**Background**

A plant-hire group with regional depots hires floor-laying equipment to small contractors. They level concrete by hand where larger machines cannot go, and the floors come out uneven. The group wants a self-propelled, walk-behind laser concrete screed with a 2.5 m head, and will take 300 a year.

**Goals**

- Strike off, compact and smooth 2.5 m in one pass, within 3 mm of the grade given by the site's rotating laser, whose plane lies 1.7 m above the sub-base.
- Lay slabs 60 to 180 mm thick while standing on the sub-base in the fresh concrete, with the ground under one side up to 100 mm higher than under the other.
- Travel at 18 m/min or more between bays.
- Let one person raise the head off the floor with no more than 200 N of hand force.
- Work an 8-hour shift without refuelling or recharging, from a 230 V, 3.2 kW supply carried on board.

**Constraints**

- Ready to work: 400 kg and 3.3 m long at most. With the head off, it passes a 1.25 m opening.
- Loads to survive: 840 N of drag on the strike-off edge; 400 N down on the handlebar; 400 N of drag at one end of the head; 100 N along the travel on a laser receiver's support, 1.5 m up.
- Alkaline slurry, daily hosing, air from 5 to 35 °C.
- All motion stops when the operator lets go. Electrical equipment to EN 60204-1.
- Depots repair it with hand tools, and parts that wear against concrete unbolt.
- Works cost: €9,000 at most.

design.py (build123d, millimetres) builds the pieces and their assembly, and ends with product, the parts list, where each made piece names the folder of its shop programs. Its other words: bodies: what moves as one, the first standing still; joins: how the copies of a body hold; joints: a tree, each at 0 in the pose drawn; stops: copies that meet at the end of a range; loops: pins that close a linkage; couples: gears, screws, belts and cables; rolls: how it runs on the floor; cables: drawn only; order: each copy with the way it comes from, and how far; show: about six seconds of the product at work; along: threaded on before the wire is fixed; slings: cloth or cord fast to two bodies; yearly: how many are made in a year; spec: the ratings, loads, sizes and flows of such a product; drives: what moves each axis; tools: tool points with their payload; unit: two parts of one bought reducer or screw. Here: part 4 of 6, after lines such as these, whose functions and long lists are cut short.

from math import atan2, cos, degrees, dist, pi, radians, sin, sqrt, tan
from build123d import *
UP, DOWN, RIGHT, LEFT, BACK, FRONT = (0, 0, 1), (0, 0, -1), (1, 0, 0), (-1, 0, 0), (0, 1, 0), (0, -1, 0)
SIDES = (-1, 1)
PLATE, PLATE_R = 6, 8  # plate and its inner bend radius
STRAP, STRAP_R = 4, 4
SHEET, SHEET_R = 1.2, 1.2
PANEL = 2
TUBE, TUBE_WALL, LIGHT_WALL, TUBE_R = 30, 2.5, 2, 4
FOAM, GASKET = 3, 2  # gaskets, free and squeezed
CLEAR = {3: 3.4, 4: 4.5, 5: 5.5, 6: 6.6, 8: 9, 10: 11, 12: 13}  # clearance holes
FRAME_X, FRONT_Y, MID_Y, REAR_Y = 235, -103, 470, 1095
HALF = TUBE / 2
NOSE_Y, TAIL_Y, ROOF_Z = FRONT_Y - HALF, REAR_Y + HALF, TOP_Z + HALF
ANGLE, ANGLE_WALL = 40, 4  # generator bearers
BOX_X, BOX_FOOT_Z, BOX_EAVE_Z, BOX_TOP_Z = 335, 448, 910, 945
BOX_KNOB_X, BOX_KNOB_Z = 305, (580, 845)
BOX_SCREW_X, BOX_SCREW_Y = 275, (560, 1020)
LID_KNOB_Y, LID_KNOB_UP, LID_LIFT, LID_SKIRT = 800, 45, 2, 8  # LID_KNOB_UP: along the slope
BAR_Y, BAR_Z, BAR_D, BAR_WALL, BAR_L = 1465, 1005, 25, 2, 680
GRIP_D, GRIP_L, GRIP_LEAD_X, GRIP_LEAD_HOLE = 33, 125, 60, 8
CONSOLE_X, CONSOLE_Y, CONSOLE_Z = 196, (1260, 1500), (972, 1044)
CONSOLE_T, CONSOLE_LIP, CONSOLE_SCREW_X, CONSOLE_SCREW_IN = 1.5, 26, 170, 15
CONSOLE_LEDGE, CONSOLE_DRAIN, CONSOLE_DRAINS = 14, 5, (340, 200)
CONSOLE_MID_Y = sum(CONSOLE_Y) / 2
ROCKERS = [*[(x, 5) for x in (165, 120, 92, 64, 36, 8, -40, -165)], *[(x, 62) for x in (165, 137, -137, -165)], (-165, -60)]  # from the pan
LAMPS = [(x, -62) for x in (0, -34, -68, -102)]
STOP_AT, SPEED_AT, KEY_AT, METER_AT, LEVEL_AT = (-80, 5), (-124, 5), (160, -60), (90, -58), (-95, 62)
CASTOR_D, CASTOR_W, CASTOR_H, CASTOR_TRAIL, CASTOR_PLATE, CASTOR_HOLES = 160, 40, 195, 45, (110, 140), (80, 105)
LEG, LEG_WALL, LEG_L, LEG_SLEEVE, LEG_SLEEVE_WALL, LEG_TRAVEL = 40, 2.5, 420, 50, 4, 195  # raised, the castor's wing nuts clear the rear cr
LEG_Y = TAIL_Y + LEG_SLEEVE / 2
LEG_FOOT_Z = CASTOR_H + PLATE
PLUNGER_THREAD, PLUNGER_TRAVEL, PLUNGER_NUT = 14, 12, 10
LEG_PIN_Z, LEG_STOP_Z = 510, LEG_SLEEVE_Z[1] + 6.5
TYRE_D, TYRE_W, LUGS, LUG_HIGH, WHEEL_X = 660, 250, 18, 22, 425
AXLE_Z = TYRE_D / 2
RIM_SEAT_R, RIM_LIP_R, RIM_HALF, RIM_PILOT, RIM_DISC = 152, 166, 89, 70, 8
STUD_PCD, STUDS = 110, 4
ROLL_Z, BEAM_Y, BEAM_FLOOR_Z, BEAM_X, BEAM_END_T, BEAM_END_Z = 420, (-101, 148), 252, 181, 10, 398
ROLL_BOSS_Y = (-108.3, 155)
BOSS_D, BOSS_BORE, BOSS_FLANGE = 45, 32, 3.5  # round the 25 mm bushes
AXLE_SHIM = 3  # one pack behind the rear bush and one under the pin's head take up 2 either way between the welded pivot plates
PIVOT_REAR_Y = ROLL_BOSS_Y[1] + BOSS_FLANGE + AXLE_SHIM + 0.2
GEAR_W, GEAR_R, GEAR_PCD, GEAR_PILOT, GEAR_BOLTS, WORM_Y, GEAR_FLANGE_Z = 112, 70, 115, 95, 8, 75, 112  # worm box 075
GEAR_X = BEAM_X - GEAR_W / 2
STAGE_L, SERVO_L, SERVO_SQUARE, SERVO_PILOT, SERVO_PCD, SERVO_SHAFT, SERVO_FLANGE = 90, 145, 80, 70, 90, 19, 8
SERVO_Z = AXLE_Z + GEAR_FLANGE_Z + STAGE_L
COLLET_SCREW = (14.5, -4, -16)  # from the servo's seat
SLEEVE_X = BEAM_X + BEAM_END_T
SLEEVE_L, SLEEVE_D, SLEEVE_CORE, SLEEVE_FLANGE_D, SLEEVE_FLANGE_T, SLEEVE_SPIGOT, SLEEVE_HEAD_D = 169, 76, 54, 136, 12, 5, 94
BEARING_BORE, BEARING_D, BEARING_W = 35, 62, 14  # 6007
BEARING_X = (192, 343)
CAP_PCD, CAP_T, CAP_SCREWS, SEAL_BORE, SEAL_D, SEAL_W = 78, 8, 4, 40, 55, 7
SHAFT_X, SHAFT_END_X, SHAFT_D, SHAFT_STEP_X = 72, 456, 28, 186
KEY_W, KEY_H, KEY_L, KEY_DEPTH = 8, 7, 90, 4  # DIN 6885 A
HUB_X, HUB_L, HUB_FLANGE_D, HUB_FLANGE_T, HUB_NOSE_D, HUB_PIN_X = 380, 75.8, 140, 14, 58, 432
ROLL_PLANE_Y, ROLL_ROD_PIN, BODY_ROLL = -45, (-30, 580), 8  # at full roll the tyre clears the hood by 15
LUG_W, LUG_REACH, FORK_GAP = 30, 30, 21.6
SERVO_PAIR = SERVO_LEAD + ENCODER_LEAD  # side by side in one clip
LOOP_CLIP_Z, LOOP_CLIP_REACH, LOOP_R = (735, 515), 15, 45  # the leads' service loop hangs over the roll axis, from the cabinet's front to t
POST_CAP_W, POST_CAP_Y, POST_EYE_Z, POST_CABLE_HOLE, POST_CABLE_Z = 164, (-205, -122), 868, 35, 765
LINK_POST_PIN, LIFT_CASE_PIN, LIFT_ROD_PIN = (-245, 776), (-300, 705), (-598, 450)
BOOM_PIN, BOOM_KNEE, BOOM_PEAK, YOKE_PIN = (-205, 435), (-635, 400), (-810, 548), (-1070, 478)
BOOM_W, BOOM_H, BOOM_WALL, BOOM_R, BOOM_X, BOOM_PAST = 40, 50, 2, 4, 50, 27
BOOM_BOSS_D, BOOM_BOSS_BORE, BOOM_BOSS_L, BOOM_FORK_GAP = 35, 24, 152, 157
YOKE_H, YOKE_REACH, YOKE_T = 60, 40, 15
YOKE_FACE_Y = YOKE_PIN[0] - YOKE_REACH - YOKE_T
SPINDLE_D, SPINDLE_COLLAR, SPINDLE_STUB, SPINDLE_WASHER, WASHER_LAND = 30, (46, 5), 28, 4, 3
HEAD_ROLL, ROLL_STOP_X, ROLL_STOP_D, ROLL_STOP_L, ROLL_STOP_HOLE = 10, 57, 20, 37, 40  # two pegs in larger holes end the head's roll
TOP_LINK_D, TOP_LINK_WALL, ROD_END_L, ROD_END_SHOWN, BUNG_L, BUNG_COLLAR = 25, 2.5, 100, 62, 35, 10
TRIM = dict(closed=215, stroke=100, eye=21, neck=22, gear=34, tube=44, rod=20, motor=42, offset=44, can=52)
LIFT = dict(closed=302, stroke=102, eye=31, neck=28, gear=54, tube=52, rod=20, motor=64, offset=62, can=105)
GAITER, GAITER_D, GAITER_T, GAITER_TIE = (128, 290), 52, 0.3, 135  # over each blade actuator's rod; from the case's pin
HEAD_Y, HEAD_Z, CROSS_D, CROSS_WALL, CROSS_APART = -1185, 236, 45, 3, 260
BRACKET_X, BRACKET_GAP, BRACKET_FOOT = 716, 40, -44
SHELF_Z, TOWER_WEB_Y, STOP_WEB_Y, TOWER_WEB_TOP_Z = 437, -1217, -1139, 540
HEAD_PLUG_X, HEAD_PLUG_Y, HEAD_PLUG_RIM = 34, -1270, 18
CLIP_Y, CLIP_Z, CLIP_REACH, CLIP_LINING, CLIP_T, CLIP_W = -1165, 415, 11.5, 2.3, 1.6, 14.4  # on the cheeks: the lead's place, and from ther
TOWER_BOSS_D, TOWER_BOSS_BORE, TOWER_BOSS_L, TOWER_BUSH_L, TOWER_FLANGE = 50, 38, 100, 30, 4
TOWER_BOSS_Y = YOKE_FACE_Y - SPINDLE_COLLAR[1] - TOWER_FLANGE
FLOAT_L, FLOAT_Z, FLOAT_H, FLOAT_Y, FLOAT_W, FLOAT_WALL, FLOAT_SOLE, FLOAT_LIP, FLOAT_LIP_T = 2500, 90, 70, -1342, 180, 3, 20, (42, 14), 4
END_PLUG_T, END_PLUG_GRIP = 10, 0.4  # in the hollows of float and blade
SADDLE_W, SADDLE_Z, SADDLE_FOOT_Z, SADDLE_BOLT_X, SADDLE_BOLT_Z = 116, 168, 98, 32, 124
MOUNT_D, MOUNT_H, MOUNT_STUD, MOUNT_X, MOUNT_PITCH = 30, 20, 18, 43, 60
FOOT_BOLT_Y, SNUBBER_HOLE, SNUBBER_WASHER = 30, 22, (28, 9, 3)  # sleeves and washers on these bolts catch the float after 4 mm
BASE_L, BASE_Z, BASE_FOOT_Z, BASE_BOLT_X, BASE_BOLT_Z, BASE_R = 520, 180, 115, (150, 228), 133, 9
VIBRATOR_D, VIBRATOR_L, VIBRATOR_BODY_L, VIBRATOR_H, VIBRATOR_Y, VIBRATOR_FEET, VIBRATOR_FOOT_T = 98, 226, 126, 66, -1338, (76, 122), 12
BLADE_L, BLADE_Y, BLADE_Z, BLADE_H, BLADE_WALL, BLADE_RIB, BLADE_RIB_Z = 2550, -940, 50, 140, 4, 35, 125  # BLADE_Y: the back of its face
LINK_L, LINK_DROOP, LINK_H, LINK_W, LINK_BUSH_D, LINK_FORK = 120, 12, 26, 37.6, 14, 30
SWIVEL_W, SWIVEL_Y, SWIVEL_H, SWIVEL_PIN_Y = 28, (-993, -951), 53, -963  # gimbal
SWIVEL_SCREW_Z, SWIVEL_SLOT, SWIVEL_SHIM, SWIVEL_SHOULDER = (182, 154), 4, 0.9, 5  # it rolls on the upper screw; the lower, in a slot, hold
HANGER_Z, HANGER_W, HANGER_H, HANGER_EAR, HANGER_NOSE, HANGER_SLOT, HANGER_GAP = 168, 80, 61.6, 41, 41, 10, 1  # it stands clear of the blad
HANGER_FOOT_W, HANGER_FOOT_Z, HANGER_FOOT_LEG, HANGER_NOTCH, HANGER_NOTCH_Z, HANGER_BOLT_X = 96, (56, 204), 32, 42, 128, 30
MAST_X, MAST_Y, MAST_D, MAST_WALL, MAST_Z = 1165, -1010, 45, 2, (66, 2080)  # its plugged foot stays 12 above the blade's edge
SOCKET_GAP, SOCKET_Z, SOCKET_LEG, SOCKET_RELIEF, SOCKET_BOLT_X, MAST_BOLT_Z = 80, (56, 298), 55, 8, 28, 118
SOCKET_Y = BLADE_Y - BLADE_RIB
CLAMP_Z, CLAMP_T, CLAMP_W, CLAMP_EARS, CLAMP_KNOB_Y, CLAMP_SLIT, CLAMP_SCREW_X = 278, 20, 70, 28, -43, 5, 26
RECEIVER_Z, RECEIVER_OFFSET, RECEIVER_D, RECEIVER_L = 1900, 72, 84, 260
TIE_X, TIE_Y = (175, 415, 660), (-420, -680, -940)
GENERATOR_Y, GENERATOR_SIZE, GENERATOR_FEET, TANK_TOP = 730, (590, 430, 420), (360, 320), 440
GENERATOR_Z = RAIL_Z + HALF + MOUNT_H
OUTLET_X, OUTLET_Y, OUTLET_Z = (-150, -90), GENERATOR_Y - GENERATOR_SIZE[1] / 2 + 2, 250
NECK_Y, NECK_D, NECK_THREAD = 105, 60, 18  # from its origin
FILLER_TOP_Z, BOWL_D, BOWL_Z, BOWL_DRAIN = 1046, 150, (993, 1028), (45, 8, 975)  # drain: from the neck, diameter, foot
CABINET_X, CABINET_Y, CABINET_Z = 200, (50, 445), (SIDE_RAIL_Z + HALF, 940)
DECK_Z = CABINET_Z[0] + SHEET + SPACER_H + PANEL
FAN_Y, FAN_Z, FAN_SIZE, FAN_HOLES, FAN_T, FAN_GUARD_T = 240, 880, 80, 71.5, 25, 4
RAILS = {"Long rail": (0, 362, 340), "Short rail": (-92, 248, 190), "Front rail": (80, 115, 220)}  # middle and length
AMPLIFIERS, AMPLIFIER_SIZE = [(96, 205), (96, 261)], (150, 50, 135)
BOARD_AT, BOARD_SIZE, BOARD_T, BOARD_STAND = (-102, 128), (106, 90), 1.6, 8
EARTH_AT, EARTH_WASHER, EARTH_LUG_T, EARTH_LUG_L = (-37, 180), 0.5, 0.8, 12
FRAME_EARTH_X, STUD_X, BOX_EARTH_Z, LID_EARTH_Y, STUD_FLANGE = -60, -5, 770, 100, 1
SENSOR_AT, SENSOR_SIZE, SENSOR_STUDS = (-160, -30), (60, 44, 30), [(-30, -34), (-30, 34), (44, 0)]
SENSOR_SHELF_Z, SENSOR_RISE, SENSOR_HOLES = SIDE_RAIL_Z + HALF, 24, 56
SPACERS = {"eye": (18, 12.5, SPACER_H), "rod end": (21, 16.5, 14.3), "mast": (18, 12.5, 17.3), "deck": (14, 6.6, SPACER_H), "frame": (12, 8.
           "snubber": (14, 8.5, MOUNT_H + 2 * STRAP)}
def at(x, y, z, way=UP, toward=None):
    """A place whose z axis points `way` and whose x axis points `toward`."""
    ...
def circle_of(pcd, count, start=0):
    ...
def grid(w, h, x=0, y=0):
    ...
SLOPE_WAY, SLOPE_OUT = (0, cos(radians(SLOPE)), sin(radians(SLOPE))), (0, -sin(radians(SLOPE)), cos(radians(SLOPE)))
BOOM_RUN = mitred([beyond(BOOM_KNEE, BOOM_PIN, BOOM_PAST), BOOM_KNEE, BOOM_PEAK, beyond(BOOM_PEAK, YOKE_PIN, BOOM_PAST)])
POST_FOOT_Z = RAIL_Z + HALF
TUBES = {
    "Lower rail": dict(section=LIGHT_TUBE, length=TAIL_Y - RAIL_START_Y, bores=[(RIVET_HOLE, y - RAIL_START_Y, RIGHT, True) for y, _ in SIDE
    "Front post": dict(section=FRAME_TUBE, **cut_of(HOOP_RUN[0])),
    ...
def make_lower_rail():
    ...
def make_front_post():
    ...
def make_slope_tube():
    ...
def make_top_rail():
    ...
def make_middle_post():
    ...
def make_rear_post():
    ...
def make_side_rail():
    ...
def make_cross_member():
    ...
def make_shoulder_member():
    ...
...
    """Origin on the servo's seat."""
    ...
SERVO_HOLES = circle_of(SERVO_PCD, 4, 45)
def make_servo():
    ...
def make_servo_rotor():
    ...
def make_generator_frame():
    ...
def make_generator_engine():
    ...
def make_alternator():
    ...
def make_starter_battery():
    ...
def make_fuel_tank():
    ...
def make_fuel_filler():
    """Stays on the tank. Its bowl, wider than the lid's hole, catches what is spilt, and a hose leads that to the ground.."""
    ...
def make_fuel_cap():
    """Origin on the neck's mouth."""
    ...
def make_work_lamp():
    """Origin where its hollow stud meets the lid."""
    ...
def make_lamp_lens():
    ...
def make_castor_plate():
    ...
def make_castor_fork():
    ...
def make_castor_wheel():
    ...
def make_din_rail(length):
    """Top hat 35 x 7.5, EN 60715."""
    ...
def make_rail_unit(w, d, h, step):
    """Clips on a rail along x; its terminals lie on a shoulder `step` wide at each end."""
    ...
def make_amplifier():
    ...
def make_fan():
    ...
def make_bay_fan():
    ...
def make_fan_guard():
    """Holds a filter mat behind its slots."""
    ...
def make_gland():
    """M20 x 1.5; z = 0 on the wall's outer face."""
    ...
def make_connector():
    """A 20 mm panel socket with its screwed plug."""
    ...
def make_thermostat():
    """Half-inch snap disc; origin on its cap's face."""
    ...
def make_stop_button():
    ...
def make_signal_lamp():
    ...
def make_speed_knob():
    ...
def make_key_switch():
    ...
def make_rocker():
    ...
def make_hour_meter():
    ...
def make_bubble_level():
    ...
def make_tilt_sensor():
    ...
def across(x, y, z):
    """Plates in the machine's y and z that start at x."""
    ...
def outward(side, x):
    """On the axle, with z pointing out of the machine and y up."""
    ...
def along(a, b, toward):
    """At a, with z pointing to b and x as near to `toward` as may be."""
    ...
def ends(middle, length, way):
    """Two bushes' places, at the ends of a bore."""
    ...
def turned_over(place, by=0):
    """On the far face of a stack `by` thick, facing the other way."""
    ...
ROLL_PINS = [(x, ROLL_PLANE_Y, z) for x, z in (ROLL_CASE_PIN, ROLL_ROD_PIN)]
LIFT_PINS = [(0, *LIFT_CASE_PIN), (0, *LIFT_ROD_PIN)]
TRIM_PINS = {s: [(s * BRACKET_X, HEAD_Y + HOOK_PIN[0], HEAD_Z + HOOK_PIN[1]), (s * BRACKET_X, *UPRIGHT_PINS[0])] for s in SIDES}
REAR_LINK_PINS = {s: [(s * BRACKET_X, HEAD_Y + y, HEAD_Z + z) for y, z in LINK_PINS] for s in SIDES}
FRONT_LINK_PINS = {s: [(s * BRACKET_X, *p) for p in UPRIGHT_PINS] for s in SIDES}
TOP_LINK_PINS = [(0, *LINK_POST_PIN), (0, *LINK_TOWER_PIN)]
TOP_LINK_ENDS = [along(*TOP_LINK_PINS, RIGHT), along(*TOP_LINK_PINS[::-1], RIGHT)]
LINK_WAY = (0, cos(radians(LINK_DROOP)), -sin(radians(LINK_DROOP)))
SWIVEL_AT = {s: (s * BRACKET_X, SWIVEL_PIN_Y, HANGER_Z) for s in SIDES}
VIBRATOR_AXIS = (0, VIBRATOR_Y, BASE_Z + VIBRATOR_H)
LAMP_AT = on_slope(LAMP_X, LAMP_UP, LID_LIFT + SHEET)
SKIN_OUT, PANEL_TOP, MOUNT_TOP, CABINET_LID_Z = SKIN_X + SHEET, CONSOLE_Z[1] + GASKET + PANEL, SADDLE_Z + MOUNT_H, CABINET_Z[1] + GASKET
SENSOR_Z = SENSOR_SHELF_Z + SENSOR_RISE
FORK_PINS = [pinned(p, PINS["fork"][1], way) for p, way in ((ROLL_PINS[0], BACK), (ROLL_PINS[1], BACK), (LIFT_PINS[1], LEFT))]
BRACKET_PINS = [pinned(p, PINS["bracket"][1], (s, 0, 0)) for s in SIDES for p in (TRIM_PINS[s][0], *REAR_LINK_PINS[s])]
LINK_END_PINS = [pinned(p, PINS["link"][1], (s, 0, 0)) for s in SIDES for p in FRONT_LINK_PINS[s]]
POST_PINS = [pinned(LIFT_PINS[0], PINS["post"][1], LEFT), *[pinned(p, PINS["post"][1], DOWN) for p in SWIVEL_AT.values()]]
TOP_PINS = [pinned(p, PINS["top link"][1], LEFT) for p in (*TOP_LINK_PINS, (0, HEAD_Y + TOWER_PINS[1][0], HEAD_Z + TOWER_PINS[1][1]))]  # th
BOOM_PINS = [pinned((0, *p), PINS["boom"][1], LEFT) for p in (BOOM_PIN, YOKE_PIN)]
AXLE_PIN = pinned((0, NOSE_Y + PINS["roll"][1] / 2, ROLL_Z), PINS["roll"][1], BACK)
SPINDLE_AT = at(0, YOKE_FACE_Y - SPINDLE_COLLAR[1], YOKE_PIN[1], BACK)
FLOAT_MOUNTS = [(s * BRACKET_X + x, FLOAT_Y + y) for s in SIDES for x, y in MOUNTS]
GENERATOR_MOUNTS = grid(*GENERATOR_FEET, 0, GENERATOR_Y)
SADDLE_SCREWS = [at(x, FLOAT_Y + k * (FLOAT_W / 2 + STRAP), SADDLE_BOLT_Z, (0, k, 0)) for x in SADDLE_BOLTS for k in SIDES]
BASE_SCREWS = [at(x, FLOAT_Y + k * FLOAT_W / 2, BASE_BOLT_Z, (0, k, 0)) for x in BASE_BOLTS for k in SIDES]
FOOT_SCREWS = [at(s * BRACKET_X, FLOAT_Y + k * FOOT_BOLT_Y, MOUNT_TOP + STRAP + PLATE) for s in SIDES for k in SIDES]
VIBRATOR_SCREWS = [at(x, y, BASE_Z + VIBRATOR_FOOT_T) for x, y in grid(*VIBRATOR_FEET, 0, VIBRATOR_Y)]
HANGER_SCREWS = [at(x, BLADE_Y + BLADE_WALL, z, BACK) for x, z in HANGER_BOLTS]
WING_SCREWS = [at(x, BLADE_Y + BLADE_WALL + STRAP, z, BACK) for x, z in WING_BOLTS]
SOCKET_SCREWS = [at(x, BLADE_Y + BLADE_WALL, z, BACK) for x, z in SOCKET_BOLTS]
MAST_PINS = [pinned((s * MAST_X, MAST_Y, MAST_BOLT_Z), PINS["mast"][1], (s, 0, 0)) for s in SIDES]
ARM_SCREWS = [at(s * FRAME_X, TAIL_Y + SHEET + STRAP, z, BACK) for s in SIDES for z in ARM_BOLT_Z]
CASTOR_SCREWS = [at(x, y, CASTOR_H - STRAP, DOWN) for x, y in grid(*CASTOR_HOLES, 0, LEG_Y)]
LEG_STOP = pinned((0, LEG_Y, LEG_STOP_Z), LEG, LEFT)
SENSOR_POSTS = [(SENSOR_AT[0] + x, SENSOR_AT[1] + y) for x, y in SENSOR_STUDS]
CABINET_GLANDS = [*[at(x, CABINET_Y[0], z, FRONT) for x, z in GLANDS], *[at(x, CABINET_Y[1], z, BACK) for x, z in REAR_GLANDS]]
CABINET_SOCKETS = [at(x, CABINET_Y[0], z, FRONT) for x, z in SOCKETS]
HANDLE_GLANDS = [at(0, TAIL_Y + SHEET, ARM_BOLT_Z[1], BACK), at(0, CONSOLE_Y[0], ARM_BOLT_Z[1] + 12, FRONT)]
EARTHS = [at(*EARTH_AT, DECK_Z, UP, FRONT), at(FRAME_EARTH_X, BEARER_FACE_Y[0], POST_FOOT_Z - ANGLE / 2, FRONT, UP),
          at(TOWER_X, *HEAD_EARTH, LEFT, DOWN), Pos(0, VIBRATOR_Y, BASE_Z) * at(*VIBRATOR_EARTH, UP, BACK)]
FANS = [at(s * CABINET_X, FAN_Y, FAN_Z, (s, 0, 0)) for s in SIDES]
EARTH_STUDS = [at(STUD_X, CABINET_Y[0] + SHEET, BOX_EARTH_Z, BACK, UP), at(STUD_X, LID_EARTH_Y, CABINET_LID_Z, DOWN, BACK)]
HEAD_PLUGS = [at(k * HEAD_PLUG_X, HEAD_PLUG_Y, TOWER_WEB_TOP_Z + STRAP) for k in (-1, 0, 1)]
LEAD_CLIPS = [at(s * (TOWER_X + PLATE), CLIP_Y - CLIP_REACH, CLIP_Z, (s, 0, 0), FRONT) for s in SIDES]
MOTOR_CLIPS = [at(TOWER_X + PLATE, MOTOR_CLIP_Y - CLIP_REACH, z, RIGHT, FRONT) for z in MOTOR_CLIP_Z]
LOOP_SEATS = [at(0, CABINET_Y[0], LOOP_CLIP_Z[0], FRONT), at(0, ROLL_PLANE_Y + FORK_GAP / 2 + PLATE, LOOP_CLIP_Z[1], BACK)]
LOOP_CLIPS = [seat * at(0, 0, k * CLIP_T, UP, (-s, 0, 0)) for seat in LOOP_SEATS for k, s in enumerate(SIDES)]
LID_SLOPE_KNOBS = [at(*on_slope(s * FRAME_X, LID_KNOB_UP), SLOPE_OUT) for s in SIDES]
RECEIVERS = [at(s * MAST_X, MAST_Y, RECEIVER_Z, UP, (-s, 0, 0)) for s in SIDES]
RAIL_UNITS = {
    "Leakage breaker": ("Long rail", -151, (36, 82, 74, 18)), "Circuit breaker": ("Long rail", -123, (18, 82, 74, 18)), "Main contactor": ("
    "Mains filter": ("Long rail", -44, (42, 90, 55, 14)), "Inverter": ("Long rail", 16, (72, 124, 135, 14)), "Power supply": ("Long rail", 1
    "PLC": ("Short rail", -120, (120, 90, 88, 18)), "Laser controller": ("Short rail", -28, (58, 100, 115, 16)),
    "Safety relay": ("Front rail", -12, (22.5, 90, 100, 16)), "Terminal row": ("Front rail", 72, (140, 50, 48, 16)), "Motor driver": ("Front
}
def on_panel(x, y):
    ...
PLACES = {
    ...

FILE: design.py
    "Box nut": [p for s in SIDES for p in (*[at(s * BOX_KNOB_X, TAIL_Y - SHEET, z, FRONT) for z in BOX_KNOB_Z], *[at(s * BOX_SCREW_X, y, BOX_FOOT_Z + SHEET) for y in BOX_SCREW_Y])],
    "Lid knob": [*[at(s * FRAME_X, LID_KNOB_Y, ROOF_Z + SHEET) for s in SIDES], *[p * Pos(0, 0, LID_LIFT + SHEET) for p in LID_SLOPE_KNOBS]],
    "Lid pad": LID_SLOPE_KNOBS,
    "Work lamp": [at(*LAMP_AT)],
    "Lamp lens": [at(*LAMP_AT)],
    "Lamp nut": [turned_over(at(*LAMP_AT, SLOPE_OUT), SHEET)],
    # handle
    "Left handle arm": [at(-CONSOLE_X, 0, 0)],
    "Right handle arm": [at(CONSOLE_X, 0, 0)],
    "Console": [at(0, CONSOLE_MID_Y, CONSOLE_Z[1])],
    "Console ledge": [at(s * (CONSOLE_X - CONSOLE_LEDGE / 2), CONSOLE_MID_Y, CONSOLE_Z[1] - CONSOLE_T) for s in SIDES],
    "Console gasket": [at(0, CONSOLE_MID_Y, CONSOLE_Z[1])],
    "Handlebar": [across(-BAR_L / 2, BAR_Y, BAR_Z)],
    "Grip": [at(-BAR_L / 2, BAR_Y, BAR_Z, LEFT)],
    "Handlebar grommet": [at(GRIP_LEAD_X, BAR_Y - BAR_D / 2, BAR_Z, FRONT)],
    "Presence grip": [at(BAR_L / 2, BAR_Y, BAR_Z, RIGHT)],
    "Arm bolt": ARM_SCREWS,
    "Arm nut": [turned_over(p, STRAP + SHEET + TUBE) for p in ARM_SCREWS],
    "Switch panel": [at(0, CONSOLE_MID_Y, PANEL_TOP - PANEL)],
    "Console screw": [on_panel(*p) for p in CONSOLE_SCREWS],
    "Console nut": [turned_over(on_panel(*p), PANEL + GASKET + CONSOLE_T) for p in CONSOLE_SCREWS],
    "Rocker switch": [on_panel(*p) for p in ROCKERS],
    "Signal lamp": [on_panel(*p) for p in LAMPS],
    "Stop button": [on_panel(*STOP_AT)],
    "Speed knob": [on_panel(*SPEED_AT)],
    "Key switch": [on_panel(*KEY_AT)],
    "Switch nut": [turned_over(on_panel(*p), PANEL) for p in (*LAMPS, STOP_AT, SPEED_AT, KEY_AT)],
    "Hour meter": [on_panel(*METER_AT)],
    "Bubble level": [on_panel(*LEVEL_AT)],
    "Handle gland": HANDLE_GLANDS,

    "Handle gland nut": [turned_over(p, t) for p, t in zip(HANDLE_GLANDS, (SHEET, CONSOLE_T))],
    # parking castor
    "Castor leg": [at(0, LEG_Y, LEG_FOOT_Z)],
    "Castor foot": [at(0, LEG_Y, CASTOR_H)],
    "Castor plate": [at(0, LEG_Y, CASTOR_H)],
    "Castor fork": [at(0, LEG_Y, CASTOR_H)],
    "Castor wheel": [across(0, LEG_Y - CASTOR_TRAIL, CASTOR_D / 2)],
    "Castor bolt": CASTOR_SCREWS,
    "Castor nut": [turned_over(p, STRAP + PLATE) for p in CASTOR_SCREWS],
    "Leg pin": [LEG_STOP[0]],
    "Leg nut": [LEG_STOP[1]],
    "Plunger nut": [across(LEG_SLEEVE / 2, LEG_Y, LEG_PIN_Z)],
    **{name: [across(LEG_SLEEVE / 2 + PLUNGER_NUT, LEG_Y, LEG_PIN_Z)] for name in ("Plunger body", "Plunger")},
    # generator
    **{name: [at(0, GENERATOR_Y, GENERATOR_Z)] for name in ("Generator frame", "Generator engine", "Alternator", "Starter battery", "Fuel tank")},
    "Fuel filler": [at(0, GENERATOR_Y + NECK_Y, GENERATOR_Z + TANK_TOP)],
    "Fuel cap": [at(0, GENERATOR_Y + NECK_Y, FILLER_TOP_Z)],
    "Mains plug": [at(OUTLET_X[0], OUTLET_Y, GENERATOR_Z + OUTLET_Z, FRONT)],
    "Generator mount": [at(*p, POST_FOOT_Z) for p in GENERATOR_MOUNTS],
    "Generator nut": [*[at(*p, GENERATOR_Z + STRAP) for p in GENERATOR_MOUNTS], *[at(*p, POST_FOOT_Z - ANGLE_WALL, DOWN) for p in GENERATOR_MOUNTS]],
    # cabinet
    "Cabinet": [at(0, 0, CABINET_Z[0])],
    "Cabinet front": [at(0, CABINET_Y[0], CABINET_Z[0])],
    "Cabinet back": [at(0, CABINET_Y[1], CABINET_Z[0])],
    "Cabinet gasket": [at(0, CABINET_MID_Y, CABINET_Z[1])],
    "Cabinet lid": [at(0, CABINET_MID_Y, CABINET_LID_Z)],
    "Cabinet lid screw": [at(*p, CABINET_LID_Z + SHEET) for p in CABINET_SCREWS],
    "Cabinet nut": [at(*p, CABINET_Z[1] - SHEET, DOWN) for p in CABINET_SCREWS],
    "Deck nut": [at(*p, DECK_Z - PANEL, DOWN) for p in DECK_NUTS],
    "Mounting plate": [at(0, 0, DECK_Z - PANEL)],
    "Deck spacer": [at(*p, CABINET_Z[0] + SHEET) for p in DECK_BOLTS],
    "Deck screw": [at(*p, DECK_Z) for p in DECK_BOLTS],
    **{name: [at(x, y, DECK_Z)] for name, (x, y, _) in RAILS.items()},
    "Rail screw": [at(*p, DECK_Z + 1) for p in RAIL_SCREWS],
    **{name: [at(x, RAILS[rail][1], DECK_Z)] for name, (rail, x, _) in RAIL_UNITS.items()},
    "Servo amplifier": [at(*p, DECK_Z) for p in AMPLIFIERS],
    "Amplifier screw": [at(*p, DECK_Z + 3) for p in AMPLIFIER_SCREWS],
    "Earth washer": EARTHS,
    "Earth lug": [p * Pos(0, 0, EARTH_WASHER) for p in EARTHS],
    "Earth screw": [p * Pos(0, 0, EARTH_WASHER + EARTH_LUG_T) for p in EARTHS],
    "Earth stud": EARTH_STUDS,
    "Stud washer": [p * Pos(0, 0, STUD_FLANGE) for p in EARTH_STUDS],
    "Stud lug": [p * Pos(0, 0, STUD_FLANGE + EARTH_WASHER) for p in EARTH_STUDS],
    "Stud nut": [p * Pos(0, 0, STUD_FLANGE + EARTH_WASHER + EARTH_LUG_T) for p in EARTH_STUDS],
    "Relay board": [at(*BOARD_AT, DECK_Z + BOARD_STAND - PANEL)],
    "Board standoff": [at(*p, DECK_Z - PANEL) for p in BOARD_SCREWS],
    "Board screw": [at(*p, DECK_Z + BOARD_STAND - PANEL + BOARD_T) for p in BOARD_SCREWS],
    "Fan": [turned_over(p, SHEET) for p in FANS],
    "Fan guard": FANS,
    "Fan screw": [p * Pos(u, v, FAN_GUARD_T) for p in FANS for u, v in grid(FAN_HOLES, FAN_HOLES)],
    "Cabinet gland": [CABINET_GLANDS[k] for k in (0, 2, 3, 6)],
    "Twin gland": [CABINET_GLANDS[k] for k in (1, 4, 5)],
    "Power connector": [CABINET_SOCKETS[k] for k in (0, 2, 3)],
    "Signal connector": CABINET_SOCKETS[1::4],
    "Mains connector": [CABINET_SOCKETS[4]],
    "Port nut": [turned_over(p, SHEET) for p in CABINET_GLANDS + CABINET_SOCKETS],
    "Loop clip": LOOP_CLIPS,
    "Loop screw, thread lock": [p * Pos(0, 0, 2 * CLIP_T) for p in LOOP_SEATS],
    "Loop nut": [turned_over(LOOP_SEATS[0], SHEET)],
    "Sensor stud": [at(*p, SENSOR_SHELF_Z + 40) for p in SENSOR_POSTS],
    "Sensor nut": [at(*p, z, way) for z, way in ((SENSOR_SHELF_Z, DOWN), (SENSOR_SHELF_Z + STRAP, UP), (SENSOR_Z, DOWN), (SENSOR_Z + STRAP, UP)) for p in SENSOR_POSTS],
    "Sensor plate": [at(*SENSOR_AT, SENSOR_Z)],
    "Tilt sensor": [at(*SENSOR_AT, SENSOR_Z + STRAP)],
    "Sensor screw": [at(SENSOR_AT[0], SENSOR_AT[1] + s * SENSOR_HOLES / 2, SENSOR_Z + STRAP + 3) for s in SIDES],
    # axle
    "Axle trough": [at(0, 0, AXLE_Z)],
    "Axle end": [across(x, 0, AXLE_Z) for x in (-SLEEVE_X, BEAM_X)],
    "Axle boss": [at(0, ROLL_BOSS_Y[0], ROLL_Z, BACK)],
    "Roll lever": [at(0, ROLL_PLANE_Y + y, ROLL_Z, FRONT) for y in (-FORK_GAP / 2, FORK_GAP / 2 + PLATE)],
    "Roll bush": ends((0, sum(ROLL_BOSS_Y) / 2, ROLL_Z), BOSSES["Axle boss"][-1], BACK),
    "Axle shim": [at(0, y, ROLL_Z, BACK) for y in (ROLL_BOSS_Y[1] + BOSS_FLANGE, PIVOT_REAR_Y + PLATE)],
    "Roll pin": [AXLE_PIN[0]],
    "Roll nut": [AXLE_PIN[1], turned_over(SPINDLE_AT, SPINDLE_GRIP + SPINDLE_WASHER)],
    "Spindle washer": [turned_over(SPINDLE_AT, SPINDLE_GRIP)],
    **{name: [at(s * GEAR_X, 0, AXLE_Z) for s in SIDES] for name in ("Gearbox", "Gearbox output")},
    **{name: [at(s * GEAR_X, WORM_Y, SERVO_Z) for s in SIDES] for name in ("Gearbox input", "Servo", "Servo rotor")},
    "Collet screw": [Pos(s * GEAR_X, WORM_Y, SERVO_Z) * at(*COLLET_SCREW, FRONT) for s in SIDES],
    "Servo screw": [at(s * GEAR_X + x, WORM_Y + y, SERVO_Z + SERVO_FLANGE) for s in SIDES for x, y in SERVO_HOLES],
    "Bearing sleeve": [outward(s, SLEEVE_X) for s in SIDES],
    "Sleeve screw": [outward(s, SLEEVE_X + SLEEVE_FLANGE_T) * Pos(*p) for s in SIDES for p in GEAR_HOLES],
    **{name: [outward(s, x) for s in SIDES for x in BEARING_X] for name in ("Bearing outer ring", "Bearing inner ring")},
    "Wheel shaft": [outward(s, SHAFT_X) for s in SIDES],
    "Circlip": [outward(s, BEARING_X[0] - CIRCLIP_T) for s in SIDES],
    "Key": [at(s * GEAR_X, 0, AXLE_Z + SHAFT_D / 2 - KEY_DEPTH) for s in SIDES],
    "End cap": [outward(s, SLEEVE_X + SLEEVE_L) for s in SIDES],
    "Cap screw": [outward(s, SLEEVE_X + SLEEVE_L + CAP_T) * Pos(*p) for s in SIDES for p in circle_of(CAP_PCD, CAP_SCREWS, 45)],
    "Shaft seal": [outward(s, SLEEVE_X + SLEEVE_L + CAP_T - SEAL_W) for s in SIDES],
    "Wheel hub": [outward(s, HUB_X) for s in SIDES],
    "Hub washer": [outward(s, SHAFT_END_X) for s in SIDES],
    "Hub screw": [outward(s, SHAFT_END_X + STRAP) for s in SIDES],
    "Freewheel pin": [at(s * HUB_PIN_X, 0, AXLE_Z + HUB_NOSE_D / 2, UP, BACK) for s in SIDES],
    "Freewheel nut": [at(s * HUB_PIN_X, 0, AXLE_Z - HUB_NOSE_D / 2, DOWN, BACK) for s in SIDES],
    "Wheel stud": [turned_over(outward(s, HUB_X) * Pos(*p)) for s in SIDES for p in circle_of(STUD_PCD, STUDS, 45)],
    "Wheel nut": [outward(s, HUB_X + HUB_FLANGE_T + RIM_DISC) * Pos(*p) for s in SIDES for p in circle_of(STUD_PCD, STUDS, 45)],
    "Rim": [outward(s, WHEEL_X) for s in SIDES],
    "Tyre": [across(s * WHEEL_X, 0, AXLE_Z) for s in SIDES],
    "Tyre valve": [at(s * (WHEEL_X + 20), -129, AXLE_Z, BACK) for s in SIDES],
    # actuators
    "Actuator case": [along(*TRIM_PINS[s], BACK) for s in SIDES],
    "Actuator rod": [along(*TRIM_PINS[s], BACK) * Pos(0, 0, dist(*TRIM_PINS[s])) for s in SIDES],
    "Roll case": [along(*ROLL_PINS, DOWN)],
    "Roll rod": [along(*ROLL_PINS, DOWN) * Pos(0, 0, dist(*ROLL_PINS))],
    "Lift case": [along(*LIFT_PINS, DOWN)],
    "Lift rod": [along(*LIFT_PINS, DOWN) * Pos(0, 0, dist(*LIFT_PINS))],
    # pins
    "Fork pin": [p for p, _ in FORK_PINS],
    "Fork nut": [n for _, n in FORK_PINS],
    "Bracket pin": [p for p, _ in BRACKET_PINS],
    "Bracket nut": [n for _, n in BRACKET_PINS],
    "Link pin": [p for p, _ in LINK_END_PINS],
    "Link nut": [n for _, n in LINK_END_PINS],
    "Post pin": [p for p, _ in POST_PINS],
    "Post nut": [n for _, n in POST_PINS],
    "Top link pin": [p for p, _ in TOP_PINS],
    "Top link nut": [n for _, n in TOP_PINS],
    "Boom pin": [p for p, _ in BOOM_PINS],
    "Boom nut": [n for _, n in BOOM_PINS],
    "Eye spacer": [p for middle, eye in ((LIFT_PINS[0], LIFT["eye"]), *[(TRIM_PINS[s][0], TRIM["eye"]) for s in SIDES]) for p in ends(middle, eye + 0.2, LEFT)],
    "Rod end spacer": [p for middle in TOP_LINK_PINS for p in ends(middle, ROD_END_WIDE + 0.2, LEFT)],
    # boom and top link
    **{name: [Pos(s * BOOM_X, 0, 0) * run["place"] for s in SIDES] for name, run in zip(("Boom root", "Boom riser", "Boom tip"), BOOM_RUN)},
    "Boom tie": [across(BOOM_W / 2 - BOOM_X, y, z) for y, z in ((LIFT_ROD_PIN[0], LIFT_ROD_PIN[1] - LUG_REACH - HALF), (BOOM_PEAK[0] - 40, BOOM_PEAK[1] - 11))],
    "Lug": [across(x, *LIFT_ROD_PIN) for x in (-FORK_GAP / 2 - PLATE, FORK_GAP / 2)],
    "Boom boss": [across(-BOOM_BOSS_L / 2, *p) for p in (BOOM_PIN, YOKE_PIN)],
    "Boom bush": [b for p in (BOOM_PIN, YOKE_PIN) for b in ends((0, *p), BOOM_BOSS_L, LEFT)],
    "Yoke bar": [at(0, YOKE_FACE_Y + YOKE_T, YOKE_PIN[1], FRONT)],
    "Yoke ear": [across(x, *YOKE_PIN) for x in (-BOOM_FORK_GAP / 2 - PLATE, BOOM_FORK_GAP / 2)],
    "Roll stop": [at(s * ROLL_STOP_X, YOKE_FACE_Y + YOKE_T, YOKE_PIN[1], FRONT) for s in SIDES],
    "Spindle": [SPINDLE_AT],
    "Top link": [TOP_LINK_ENDS[0] * Pos(0, 0, ROD_END_SHOWN + BUNG_COLLAR)],
    **{f"{end} {name}": [place * Pos(0, 0, z)] for end, place in zip(("Post", "Tower"), TOP_LINK_ENDS) for name, z in (("rod end", 0), ("tube end", ROD_END_SHOWN))},
    **{f"{end} jam nut": [place * Pos(0, 0, ROD_END_SHOWN - 8)] for end, place in zip(("Post", "Tower"), TOP_LINK_ENDS)},
    "Link tie": [along(*TOP_LINK_PINS, DOWN) * Pos(0, 0, LINK_POST_PIN[0] - y) for y in TIE_Y],
    "Post rod end ball": [across(*TOP_LINK_PINS[0])],
    "Tower rod end ball": [across(*TOP_LINK_PINS[1])],
    # head frame
    "Cross tube": [across(-TUBES["Cross tube"]["length"] / 2, HEAD_Y - y, HEAD_Z) for y in (0, CROSS_APART)],
    "Side plate": [across(s * BRACKET_X + x, HEAD_Y, HEAD_Z) for s in SIDES for x in (-BRACKET_GAP / 2 - PLATE, BRACKET_GAP / 2)],
    "Bracket foot": [at(s * BRACKET_X, FLOAT_Y, MOUNT_TOP + STRAP) for s in SIDES],
    "Left tower cheek": [at(0, HEAD_Y, HEAD_Z)],
    "Right tower cheek": [at(0, HEAD_Y, HEAD_Z)],
    "Tower shelf": [at(0, HEAD_Y, SHELF_Z - STRAP)],
    "Tower web": [at(0, TOWER_WEB_Y, YOKE_PIN[1], FRONT)],
    "Stop web": [at(0, STOP_WEB_Y, YOKE_PIN[1], FRONT)],
    "Tower bush": ends((0, TOWER_BOSS_Y - TOWER_BOSS_L / 2, YOKE_PIN[1]), TOWER_BOSS_L, BACK),
    "Tower boss": [at(0, TOWER_BOSS_Y, YOKE_PIN[1], FRONT)],
    "Plug shelf": [at(0, HEAD_PLUG_Y, TOWER_WEB_TOP_Z)],
    "Head power connector": HEAD_PLUGS[:2],
    "Head mains connector": HEAD_PLUGS[2:],
    "Head port nut": [turned_over(p, STRAP) for p in HEAD_PLUGS],
    "Lead clip": LEAD_CLIPS,
    "Motor lead clip": MOTOR_CLIPS,
    "Clip screw": [p * Pos(0, 0, CLIP_T) for p in LEAD_CLIPS + MOTOR_CLIPS],
    "Tube tie": [at(s * x, HEAD_Y, HEAD_Z, RIGHT, DOWN) for s in SIDES for x in TIE_X],
    "Gaiter": [along(*TRIM_PINS[s], FRONT) for s in SIDES],
    "Actuator tie": [along(*TRIM_PINS[s], FRONT) * Pos(0, 0, GAITER_TIE) for s in SIDES],
    # float
    "Mount plate": [at(s * BRACKET_X, FLOAT_Y, MOUNT_TOP) for s in SIDES],
    "Foot bolt": FOOT_SCREWS,
    "Snubber": [turned_over(p, PLATE + STRAP) for p in FOOT_SCREWS],
    "Snubber washer": [turned_over(p, PLATE + STRAP + SPACERS["snubber"][2]) for p in FOOT_SCREWS],
    "Foot nut": [turned_over(p, PLATE + STRAP + SPACERS["snubber"][2] + SNUBBER_WASHER[2]) for p in FOOT_SCREWS],
    "Float mount": [at(*p, SADDLE_Z) for p in FLOAT_MOUNTS],
    "Upper mount nut": [at(*p, MOUNT_TOP + STRAP) for p in FLOAT_MOUNTS],
    "Lower mount nut": [at(*p, SADDLE_Z - STRAP, DOWN) for p in FLOAT_MOUNTS],
    "Float bracket": [at(s * BRACKET_X, FLOAT_Y, SADDLE_Z) for s in SIDES],
    "Float": [at(0, FLOAT_Y, FLOAT_Z)],
    "Float plug": [at(x, FLOAT_Y + y, FLOAT_Z + z, RIGHT, UP) for x in (-FLOAT_L / 2, FLOAT_L / 2 - END_PLUG_T) for y, z in FLOAT_HOLLOWS],
    "Float bolt": SADDLE_SCREWS,
    "Float nut": [turned_over(p, STRAP + FLOAT_WALL) for p in SADDLE_SCREWS],
    "Vibrator base": [at(0, FLOAT_Y, BASE_Z)],
    "Base bolt": BASE_SCREWS,
    "Base nut": [turned_over(p, PLATE + FLOAT_WALL) for p in BASE_SCREWS],
    "Vibrator": [at(0, VIBRATOR_Y, BASE_Z)],
    "Vibrator cover": ends(VIBRATOR_AXIS, VIBRATOR_BODY_L, LEFT),
    "Vibrator rotor": [at(*VIBRATOR_AXIS)],
    "Vibrator bolt": VIBRATOR_SCREWS,
    "Vibrator nut": [turned_over(p, VIBRATOR_FOOT_T + PLATE) for p in VIBRATOR_SCREWS],
    # blade
    "Parallel link": [at(*p, RIGHT, LINK_WAY) for s in SIDES for p in REAR_LINK_PINS[s]],
    "Link bush": [b for s in SIDES for pins in zip(REAR_LINK_PINS[s], FRONT_LINK_PINS[s]) for p in pins for b in ends(p, LINK_W, LEFT)],
    "Upright": [at(s * BRACKET_X, UPRIGHT_Y, SWIVEL_SCREW_Z[0]) for s in SIDES],
    "Swivel": [at(*p) for p in SWIVEL_AT.values()],
    **{name: [at(s * BRACKET_X, SWIVEL_Y[0], z, FRONT) for s in SIDES for z in SWIVEL_SCREW_Z] for name in ("Swivel shim", "Swivel screw")},
    "Blade hanger": [at(-BRACKET_X, BLADE_Y, HANGER_Z)],
    "Slotted hanger": [at(BRACKET_X, BLADE_Y, HANGER_Z)],
    "Hanger foot": [at(s * BRACKET_X, SOCKET_Y, HANGER_FOOT_Z[0]) for s in SIDES],
    "Blade": [at(0, BLADE_Y, BLADE_Z)],
    "Blade plug": [across(x, BLADE_Y, BLADE_Z) for x in (-BLADE_L / 2, BLADE_L / 2 - END_PLUG_T)],
    "Hanger screw": HANGER_SCREWS,
    "Hanger spacer": [turned_over(p, BLADE_WALL) for p in HANGER_SCREWS],
    "Hanger nut": [turned_over(p, BLADE_WALL + BLADE_RIB + STRAP) for p in HANGER_SCREWS],
    "Left wing": [at(-BLADE_L / 2, BLADE_Y + BLADE_WALL, BLADE_Z)],
    "Right wing": [at(BLADE_L / 2, BLADE_Y + BLADE_WALL, BLADE_Z)],
    "Wing screw": WING_SCREWS,
    "Wing nut": [turned_over(p, BLADE_WALL + STRAP) for p in WING_SCREWS],
    "Mast socket": [at(s * MAST_X, SOCKET_Y, SOCKET_Z[0]) for s in SIDES],
    "Socket spacer": [turned_over(p, BLADE_WALL) for p in SOCKET_SCREWS],
    "Socket screw": SOCKET_SCREWS,
    "Socket nut": [turned_over(p, BLADE_WALL + BLADE_RIB + STRAP) for p in SOCKET_SCREWS],
    "Mast clamp": [at(s * MAST_X, MAST_Y, CLAMP_Z) for s in SIDES],
    "Clamp screw": [at(s * MAST_X + k * CLAMP_SCREW_X, SOCKET_Y, CLAMP_Z + CLAMP_T / 2, BACK) for s in SIDES for k in SIDES],
    "Clamp knob": [across(s * MAST_X + CLAMP_EARS / 2, MAST_Y + CLAMP_KNOB_Y, CLAMP_Z + CLAMP_T / 2) for s in SIDES],
    "Mast": [at(s * MAST_X, MAST_Y, MAST_Z[0]) for s in SIDES],
    "Mast spacer": [p for s in SIDES for p in ends((s * MAST_X, MAST_Y, MAST_BOLT_Z), MAST_D + 0.2, LEFT)],
    "Mast pin": [p for p, _ in MAST_PINS],
    "Mast nut": [n for _, n in MAST_PINS],
    "Mast plug": [at(s * MAST_X, MAST_Y, z, way) for s in SIDES for z, way in zip(MAST_Z, (DOWN, UP))],
    "Receiver": RECEIVERS,
    "Receiver window": [p * Pos(RECEIVER_OFFSET, 0, 0) for p in RECEIVERS],
    "Receiver knob": [p * at(-MAST_D / 2 - 30, 0, 0, LEFT) for p in RECEIVERS],
}


def copies(name, piece):
    return [place * piece for place in PLACES[name]]


if __name__ == "__main__":
    assembly = Compound(children=[
        *copies("Lower rail", make_lower_rail()),  # Lower rail
        *copies("Front post", make_front_post()),  # Front post
        *copies("Slope tube", make_slope_tube()),  # Slope tube
        *copies("Top rail", make_top_rail()),  # Top rail
        *copies("Middle post", make_middle_post()),  # Middle post
        *copies("Rear post", make_rear_post()),  # Rear post
        *copies("Side rail", make_side_rail()),  # Side rail
        *copies("Cross member", make_cross_member()),  # Cross member
        *copies("Shoulder member", make_shoulder_member()),  # Shoulder member
        *copies("Cabinet bearer", make_cabinet_bearer()),  # Cabinet bearer
        *copies("Pivot member", make_pivot_member()),  # Pivot member
        *copies("Generator bearer", make_generator_bearer()),  # Generator bearer
        *copies("Pivot plate", make_pivot_plate()),  # Pivot plate
        *copies("Boom bracket", make_boom_bracket()),  # Boom bracket
        *copies("Post cheek", make_post_cheek()),  # Post cheek
        *copies("Post web", make_post_web()),  # Post web
        *copies("Post cap", make_post_cap()),  # Post cap
        *copies("Frame lug", make_lug()),  # Frame lug
        *copies("Sensor shelf", make_sensor_shelf()),  # Sensor shelf
        *copies("Castor sleeve", make_castor_sleeve()),  # Castor sleeve
        *copies("Bulkhead", make_bulkhead()),  # Bulkhead
        *copies("Thermostat tab", make_thermostat_tab()),  # Thermostat tab
        *copies("Thermostat", make_thermostat()),  # Thermostat
        *copies("Thermostat screw", make_pan_screw(3, 8)),  # Thermostat screw
        *copies("Thermostat nut", make_lock_nut(3)),  # Thermostat nut
        *copies("Frame spacer", make_frame_spacer()),  # Frame spacer
        *copies("Rivet nut", make_rivet_nut()),  # Rivet nut
        *copies("Grommet", make_grommet(POST_CABLE_HOLE, 28, PLATE, 42, 2.2)),  # Grommet
        *copies("Left side panel", make_left_side_panel()),  # Left side panel
        *copies("Right side panel", make_right_side_panel()),  # Right side panel
        *copies("Box hook", make_box_hook()),  # Box hook
        *copies("Left side box", make_left_side_box()),  # Left side box
        *copies("Right side box", make_right_side_box()),  # Right side box
        *copies("Window", make_window()),  # Window
        *copies("Lid", make_lid()),  # Lid
        *copies("Rear panel", make_rear_panel()),  # Rear panel
        *copies("Bay fan", make_bay_fan()),  # Bay fan
        *copies("Bay fan screw", make_pan_screw(4.8, 16)),  # Bay fan screw
        *copies("Lifting eye", make_lifting_eye()),  # Lifting eye

        *copies("Eye bolt", make_hex_bolt(8, 50)),  # Eye bolt
        *copies("Eye nut", make_lock_nut(8)),  # Eye nut
        *copies("Panel knob", make_panel_knob(16)),  # Panel knob
        *copies("Face knob", make_panel_knob(10)),  # Face knob
        *copies("Panel screw", make_button_screw(6, 16)),  # Panel screw
        *copies("Rear panel screw", make_button_screw(6, 16)),  # Rear panel screw
        *copies("Box knob", make_panel_knob(10)),  # Box knob
        *copies("Box nut", make_clinch_nut()),  # Box nut
        *copies("Lid knob", make_panel_knob(16)),  # Lid knob
        *copies("Lid pad", ring(16, CLEAR[6], LID_LIFT)),  # Lid pad
        *copies("Work lamp", make_work_lamp()),  # Work lamp
        *copies("Lamp lens", make_lamp_lens()),  # Lamp lens
        *copies("Lamp nut", make_nut(12, 6)),  # Lamp nut
        *copies("Left handle arm", make_left_handle_arm()),  # Left handle arm
        *copies("Right handle arm", make_right_handle_arm()),  # Right handle arm
        *copies("Console", make_console()),  # Console
        *copies("Console ledge", make_console_ledge()),  # Console ledge
        *copies("Console gasket", make_console_gasket()),  # Console gasket
        *copies("Handlebar", make_handlebar()),  # Handlebar
        *copies("Grip", make_grip()),  # Grip
        *copies("Handlebar grommet", make_grommet(GRIP_LEAD_HOLE, 5, 3.5, 10.5, 1.2)),  # Handlebar grommet
        *copies("Presence grip", make_grip()),  # Presence grip
        *copies("Arm bolt", make_hex_bolt(8, 50)),  # Arm bolt
        *copies("Arm nut", make_lock_nut(8)),  # Arm nut
        *copies("Switch panel", make_switch_panel()),  # Switch panel
        *copies("Console screw", make_button_screw(6, 12)),  # Console screw
        *copies("Console nut", make_clinch_nut()),  # Console nut
        *copies("Rocker switch", make_rocker()),  # Rocker switch
        *copies("Signal lamp", make_signal_lamp()),  # Signal lamp
        *copies("Stop button", make_stop_button()),  # Stop button
        *copies("Speed knob", make_speed_knob()),  # Speed knob
        *copies("Key switch", make_key_switch()),  # Key switch
        *copies("Switch nut", make_nut(22, 6, 26)),  # Switch nut
        *copies("Hour meter", make_hour_meter()),  # Hour meter
        *copies("Bubble level", make_bubble_level()),  # Bubble level
        *copies("Handle gland", make_gland()),  # Handle gland
        *copies("Handle gland nut", make_nut(20, 5, 26)),  # Handle gland nut
        *copies("Castor leg", make_castor_leg()),  # Castor leg
        *copies("Castor foot", make_castor_foot()),  # Castor foot
        *copies("Castor plate", make_castor_plate()),  # Castor plate
        *copies("Castor fork", make_castor_fork()),  # Castor fork
        *copies("Castor wheel", make_castor_wheel()),  # Castor wheel
        *copies("Castor bolt", make_hex_bolt(10, 25)),  # Castor bolt
        *copies("Castor nut", make_wing_nut()),  # Castor nut
        *copies("Leg pin", make_leg_pin()),  # Leg pin
        *copies("Leg nut", make_lock_nut(8)),  # Leg nut
        *copies("Plunger nut", make_nut(20, PLUNGER_NUT)),  # Plunger nut
        *copies("Plunger body", make_plunger_body()),  # Plunger body
        *copies("Plunger", make_plunger()),  # Plunger
        *copies("Generator frame", make_generator_frame()),  # Generator frame
        *copies("Generator engine", make_generator_engine()),  # Generator engine
        *copies("Alternator", make_alternator()),  # Alternator
        *copies("Starter battery", make_starter_battery()),  # Starter battery
        *copies("Fuel tank", make_fuel_tank()),  # Fuel tank
        *copies("Fuel filler", make_fuel_filler()),  # Fuel filler
        *copies("Fuel cap", make_fuel_cap()),  # Fuel cap
        *copies("Mains plug", make_mains_plug()),  # Mains plug
        *copies("Generator mount", make_rubber_mount(MOUNT_D - 3)),  # Generator mount
        *copies("Generator nut", make_lock_nut(8)),  # Generator nut
        *copies("Cabinet", make_cabinet()),  # Cabinet
        *copies("Cabinet front", make_cabinet_front()),  # Cabinet front
        *copies("Cabinet back", make_cabinet_back()),  # Cabinet back
        *copies("Cabinet gasket", make_cabinet_gasket()),  # Cabinet gasket
        *copies("Cabinet lid", make_cabinet_lid()),  # Cabinet lid
        *copies("Cabinet lid screw", make_pan_screw(4, 8)),  # Cabinet lid screw
        *copies("Cabinet nut", make_small_clinch_nut()),  # Cabinet nut
        *copies("Deck nut", make_small_clinch_nut()),  # Deck nut
        *copies("Mounting plate", make_mounting_plate()),  # Mounting plate
        *copies("Deck spacer", make_deck_spacer()),  # Deck spacer
        *copies("Deck screw", make_cap_screw(6, 25)),  # Deck screw
        *copies("Long rail", make_din_rail(RAILS["Long rail"][2])),  # Long rail
        *copies("Short rail", make_din_rail(RAILS["Short rail"][2])),  # Short rail
        *copies("Front rail", make_din_rail(RAILS["Front rail"][2])),  # Front rail
        *copies("Rail screw", make_pan_screw(4, 8)),  # Rail screw
        *copies("Leakage breaker", make_rail_unit(*RAIL_UNITS["Leakage breaker"][2])),  # Leakage breaker
        *copies("Circuit breaker", make_rail_unit(*RAIL_UNITS["Circuit breaker"][2])),  # Circuit breaker
        *copies("Main contactor", make_rail_unit(*RAIL_UNITS["Main contactor"][2])),  # Main contactor
        *copies("Inverter", make_rail_unit(*RAIL_UNITS["Inverter"][2])),  # Inverter
        *copies("Mains filter", make_rail_unit(*RAIL_UNITS["Mains filter"][2])),  # Mains filter
        *copies("Power supply", make_rail_unit(*RAIL_UNITS["Power supply"][2])),  # Power supply
        *copies("PLC", make_rail_unit(*RAIL_UNITS["PLC"][2])),  # PLC
        *copies("Laser controller", make_rail_unit(*RAIL_UNITS["Laser controller"][2])),  # Laser controller
        *copies("Safety relay", make_rail_unit(*RAIL_UNITS["Safety relay"][2])),  # Safety relay
        *copies("Terminal row", make_rail_unit(*RAIL_UNITS["Terminal row"][2])),  # Terminal row
        *copies("Motor driver", make_rail_unit(*RAIL_UNITS["Motor driver"][2])),  # Motor driver
        *copies("Servo amplifier", make_amplifier()),  # Servo amplifier
        *copies("Amplifier screw", make_pan_screw(4, 8)),  # Amplifier screw
        *copies("Earth washer", ring(8, 4.3, EARTH_WASHER)),  # Earth washer
        *copies("Earth lug", make_earth_lug()),  # Earth lug
        *copies("Earth screw", make_pan_screw(4, 8)),  # Earth screw
        *copies("Earth stud", make_earth_stud()),  # Earth stud
        *copies("Stud washer", ring(8, 4.3, EARTH_WASHER)),  # Stud washer
        *copies("Stud lug", make_earth_lug()),  # Stud lug
        *copies("Stud nut", make_lock_nut(4)),  # Stud nut
        *copies("Relay board", make_relay_board()),  # Relay board
        *copies("Board standoff", ring(4.2, 3, BOARD_STAND)),  # Board standoff
        *copies("Board screw", make_pan_screw(3, 6)),  # Board screw
        *copies("Fan", make_fan()),  # Fan
        *copies("Fan guard", make_fan_guard()),  # Fan guard
        *copies("Fan screw", make_pan_screw(4.8, 16)),  # Fan screw
        *copies("Cabinet gland", make_gland()),  # Cabinet gland
        *copies("Twin gland", make_gland()),  # Twin gland
        *copies("Power connector", make_connector()),  # Power connector
        *copies("Signal connector", make_connector()),  # Signal connector
        *copies("Mains connector", make_connector()),  # Mains connector
        *copies("Port nut", make_nut(20, 5, 26)),  # Port nut
        *copies("Loop clip", make_lead_clip(SERVO_PAIR, LOOP_CLIP_REACH)),  # Loop clip
        *copies("Loop screw, thread lock", make_cap_screw(5, 8)),  # Loop screw, thread lock
        *copies("Loop nut", make_clip_clinch_nut()),  # Loop nut
        *copies("Sensor stud", make_stud(6, 50)),  # Sensor stud
        *copies("Sensor nut", make_nut(6, 5.2)),  # Sensor nut
        *copies("Sensor plate", make_sensor_plate()),  # Sensor plate
        *copies("Tilt sensor", make_tilt_sensor()),  # Tilt sensor
        *copies("Sensor screw", make_pan_screw(4, 8)),  # Sensor screw
        *copies("Axle trough", make_axle_trough()),  # Axle trough
        *copies("Axle end", make_axle_end()),  # Axle end
        *copies("Axle boss", make_axle_boss()),  # Axle boss
        *copies("Roll lever", make_roll_lever()),  # Roll lever
        *copies("Roll bush", make_bush(25, BOSS_BORE, 20, 39, BOSS_FLANGE)),  # Roll bush
        *copies("Axle shim", ring(35, 25, AXLE_SHIM)),  # Axle shim
        *copies("Roll pin", make_roll_pin()),  # Roll pin
        *copies("Roll nut", make_lock_nut(20)),  # Roll nut
        *copies("Spindle washer", ring(50, 21, SPINDLE_WASHER)),  # Spindle washer
        *copies("Gearbox", make_gearbox()),  # Gearbox
        *copies("Gearbox output", make_gearbox_output()),  # Gearbox output
        *copies("Gearbox input", make_gearbox_input()),  # Gearbox input
        *copies("Servo", make_servo()),  # Servo
        *copies("Servo rotor", make_servo_rotor()),  # Servo rotor
        *copies("Collet screw", make_cap_screw(5, 16)),  # Collet screw
        *copies("Servo screw", make_cap_screw(6, 20)),  # Servo screw
        *copies("Bearing sleeve", make_bearing_sleeve()),  # Bearing sleeve
        *copies("Sleeve screw", make_cap_screw(8, 35)),  # Sleeve screw
        *copies("Bearing outer ring", ring(BEARING_D, 47.1, BEARING_W)),  # Bearing outer ring
        *copies("Bearing inner ring", ring(47, BEARING_BORE, BEARING_W)),  # Bearing inner ring
        *copies("Wheel shaft", make_wheel_shaft()),  # Wheel shaft
        *copies("Circlip", make_circlip()),  # Circlip
        *copies("Key", make_key()),  # Key
        *copies("End cap", make_end_cap()),  # End cap
        *copies("Cap screw", make_cap_screw(5, 16)),  # Cap screw
        *copies("Shaft seal", make_shaft_seal()),  # Shaft seal
        *copies("Wheel hub", make_wheel_hub()),  # Wheel hub
        *copies("Hub washer", make_hub_washer()),  # Hub washer
        *copies("Hub screw", make_hex_bolt(8, 16)),  # Hub screw
        *copies("Freewheel pin", make_freewheel_pin()),  # Freewheel pin
        *copies("Freewheel nut", make_wing_nut()),  # Freewheel nut
        *copies("Wheel stud", make_hex_bolt(10, 40)),  # Wheel stud
        *copies("Wheel nut", make_lock_nut(10)),  # Wheel nut
        *copies("Rim", make_rim()),  # Rim
        *copies("Tyre", make_tyre()),  # Tyre
        *copies("Tyre valve", make_tyre_valve()),  # Tyre valve
        *copies("Actuator case", make_actuator_case(TRIM)),  # Actuator case
        *copies("Actuator rod", make_actuator_rod(TRIM)),  # Actuator rod
        *copies("Roll case", make_actuator_case(TRIM)),  # Roll case
        *copies("Roll rod", make_actuator_rod(TRIM)),  # Roll rod
        *copies("Lift case", make_actuator_case(LIFT)),  # Lift case
        *copies("Lift rod", make_actuator_rod(LIFT)),  # Lift rod
        *copies("Fork pin", make_fork_pin()),  # Fork pin
        *copies("Fork nut", make_lock_nut(10)),  # Fork nut
        *copies("Bracket pin", make_bracket_pin()),  # Bracket pin
        *copies("Bracket nut", make_lock_nut(10)),  # Bracket nut
        *copies("Link pin", make_link_pin()),  # Link pin
        *copies("Link nut", make_lock_nut(10)),  # Link nut
        *copies("Post pin", make_post_pin()),  # Post pin
        *copies("Post nut", make_lock_nut(10)),  # Post nut
        *copies("Top link pin", make_top_link_pin()),  # Top link pin
        *copies("Top link nut", make_lock_nut(12)),  # Top link nut
        *copies("Boom pin", make_boom_pin()),  # Boom pin
        *copies("Boom nut", make_lock_nut(16)),  # Boom nut
        *copies("Eye spacer", make_eye_spacer()),  # Eye spacer
        *copies("Rod end spacer", make_rod_end_spacer()),  # Rod end spacer
        *copies("Boom root", make_boom_root()),  # Boom root
        *copies("Boom riser", make_boom_riser()),  # Boom riser
        *copies("Boom tip", make_boom_tip()),  # Boom tip
        *copies("Boom tie", make_boom_tie()),  # Boom tie
        *copies("Lug", make_lug()),  # Lug
        *copies("Boom boss", make_boom_boss()),  # Boom boss
        *copies("Boom bush", make_bush(20, BOOM_BOSS_BORE, 20, 28, 2)),  # Boom bush
        *copies("Yoke bar", make_yoke_bar()),  # Yoke bar
        *copies("Yoke ear", make_yoke_ear()),  # Yoke ear
        *copies("Roll stop", make_roll_stop()),  # Roll stop
        *copies("Spindle", make_spindle()),  # Spindle
        *copies("Top link", make_top_link()),  # Top link
        *copies("Post rod end", make_rod_end()),  # Post rod end
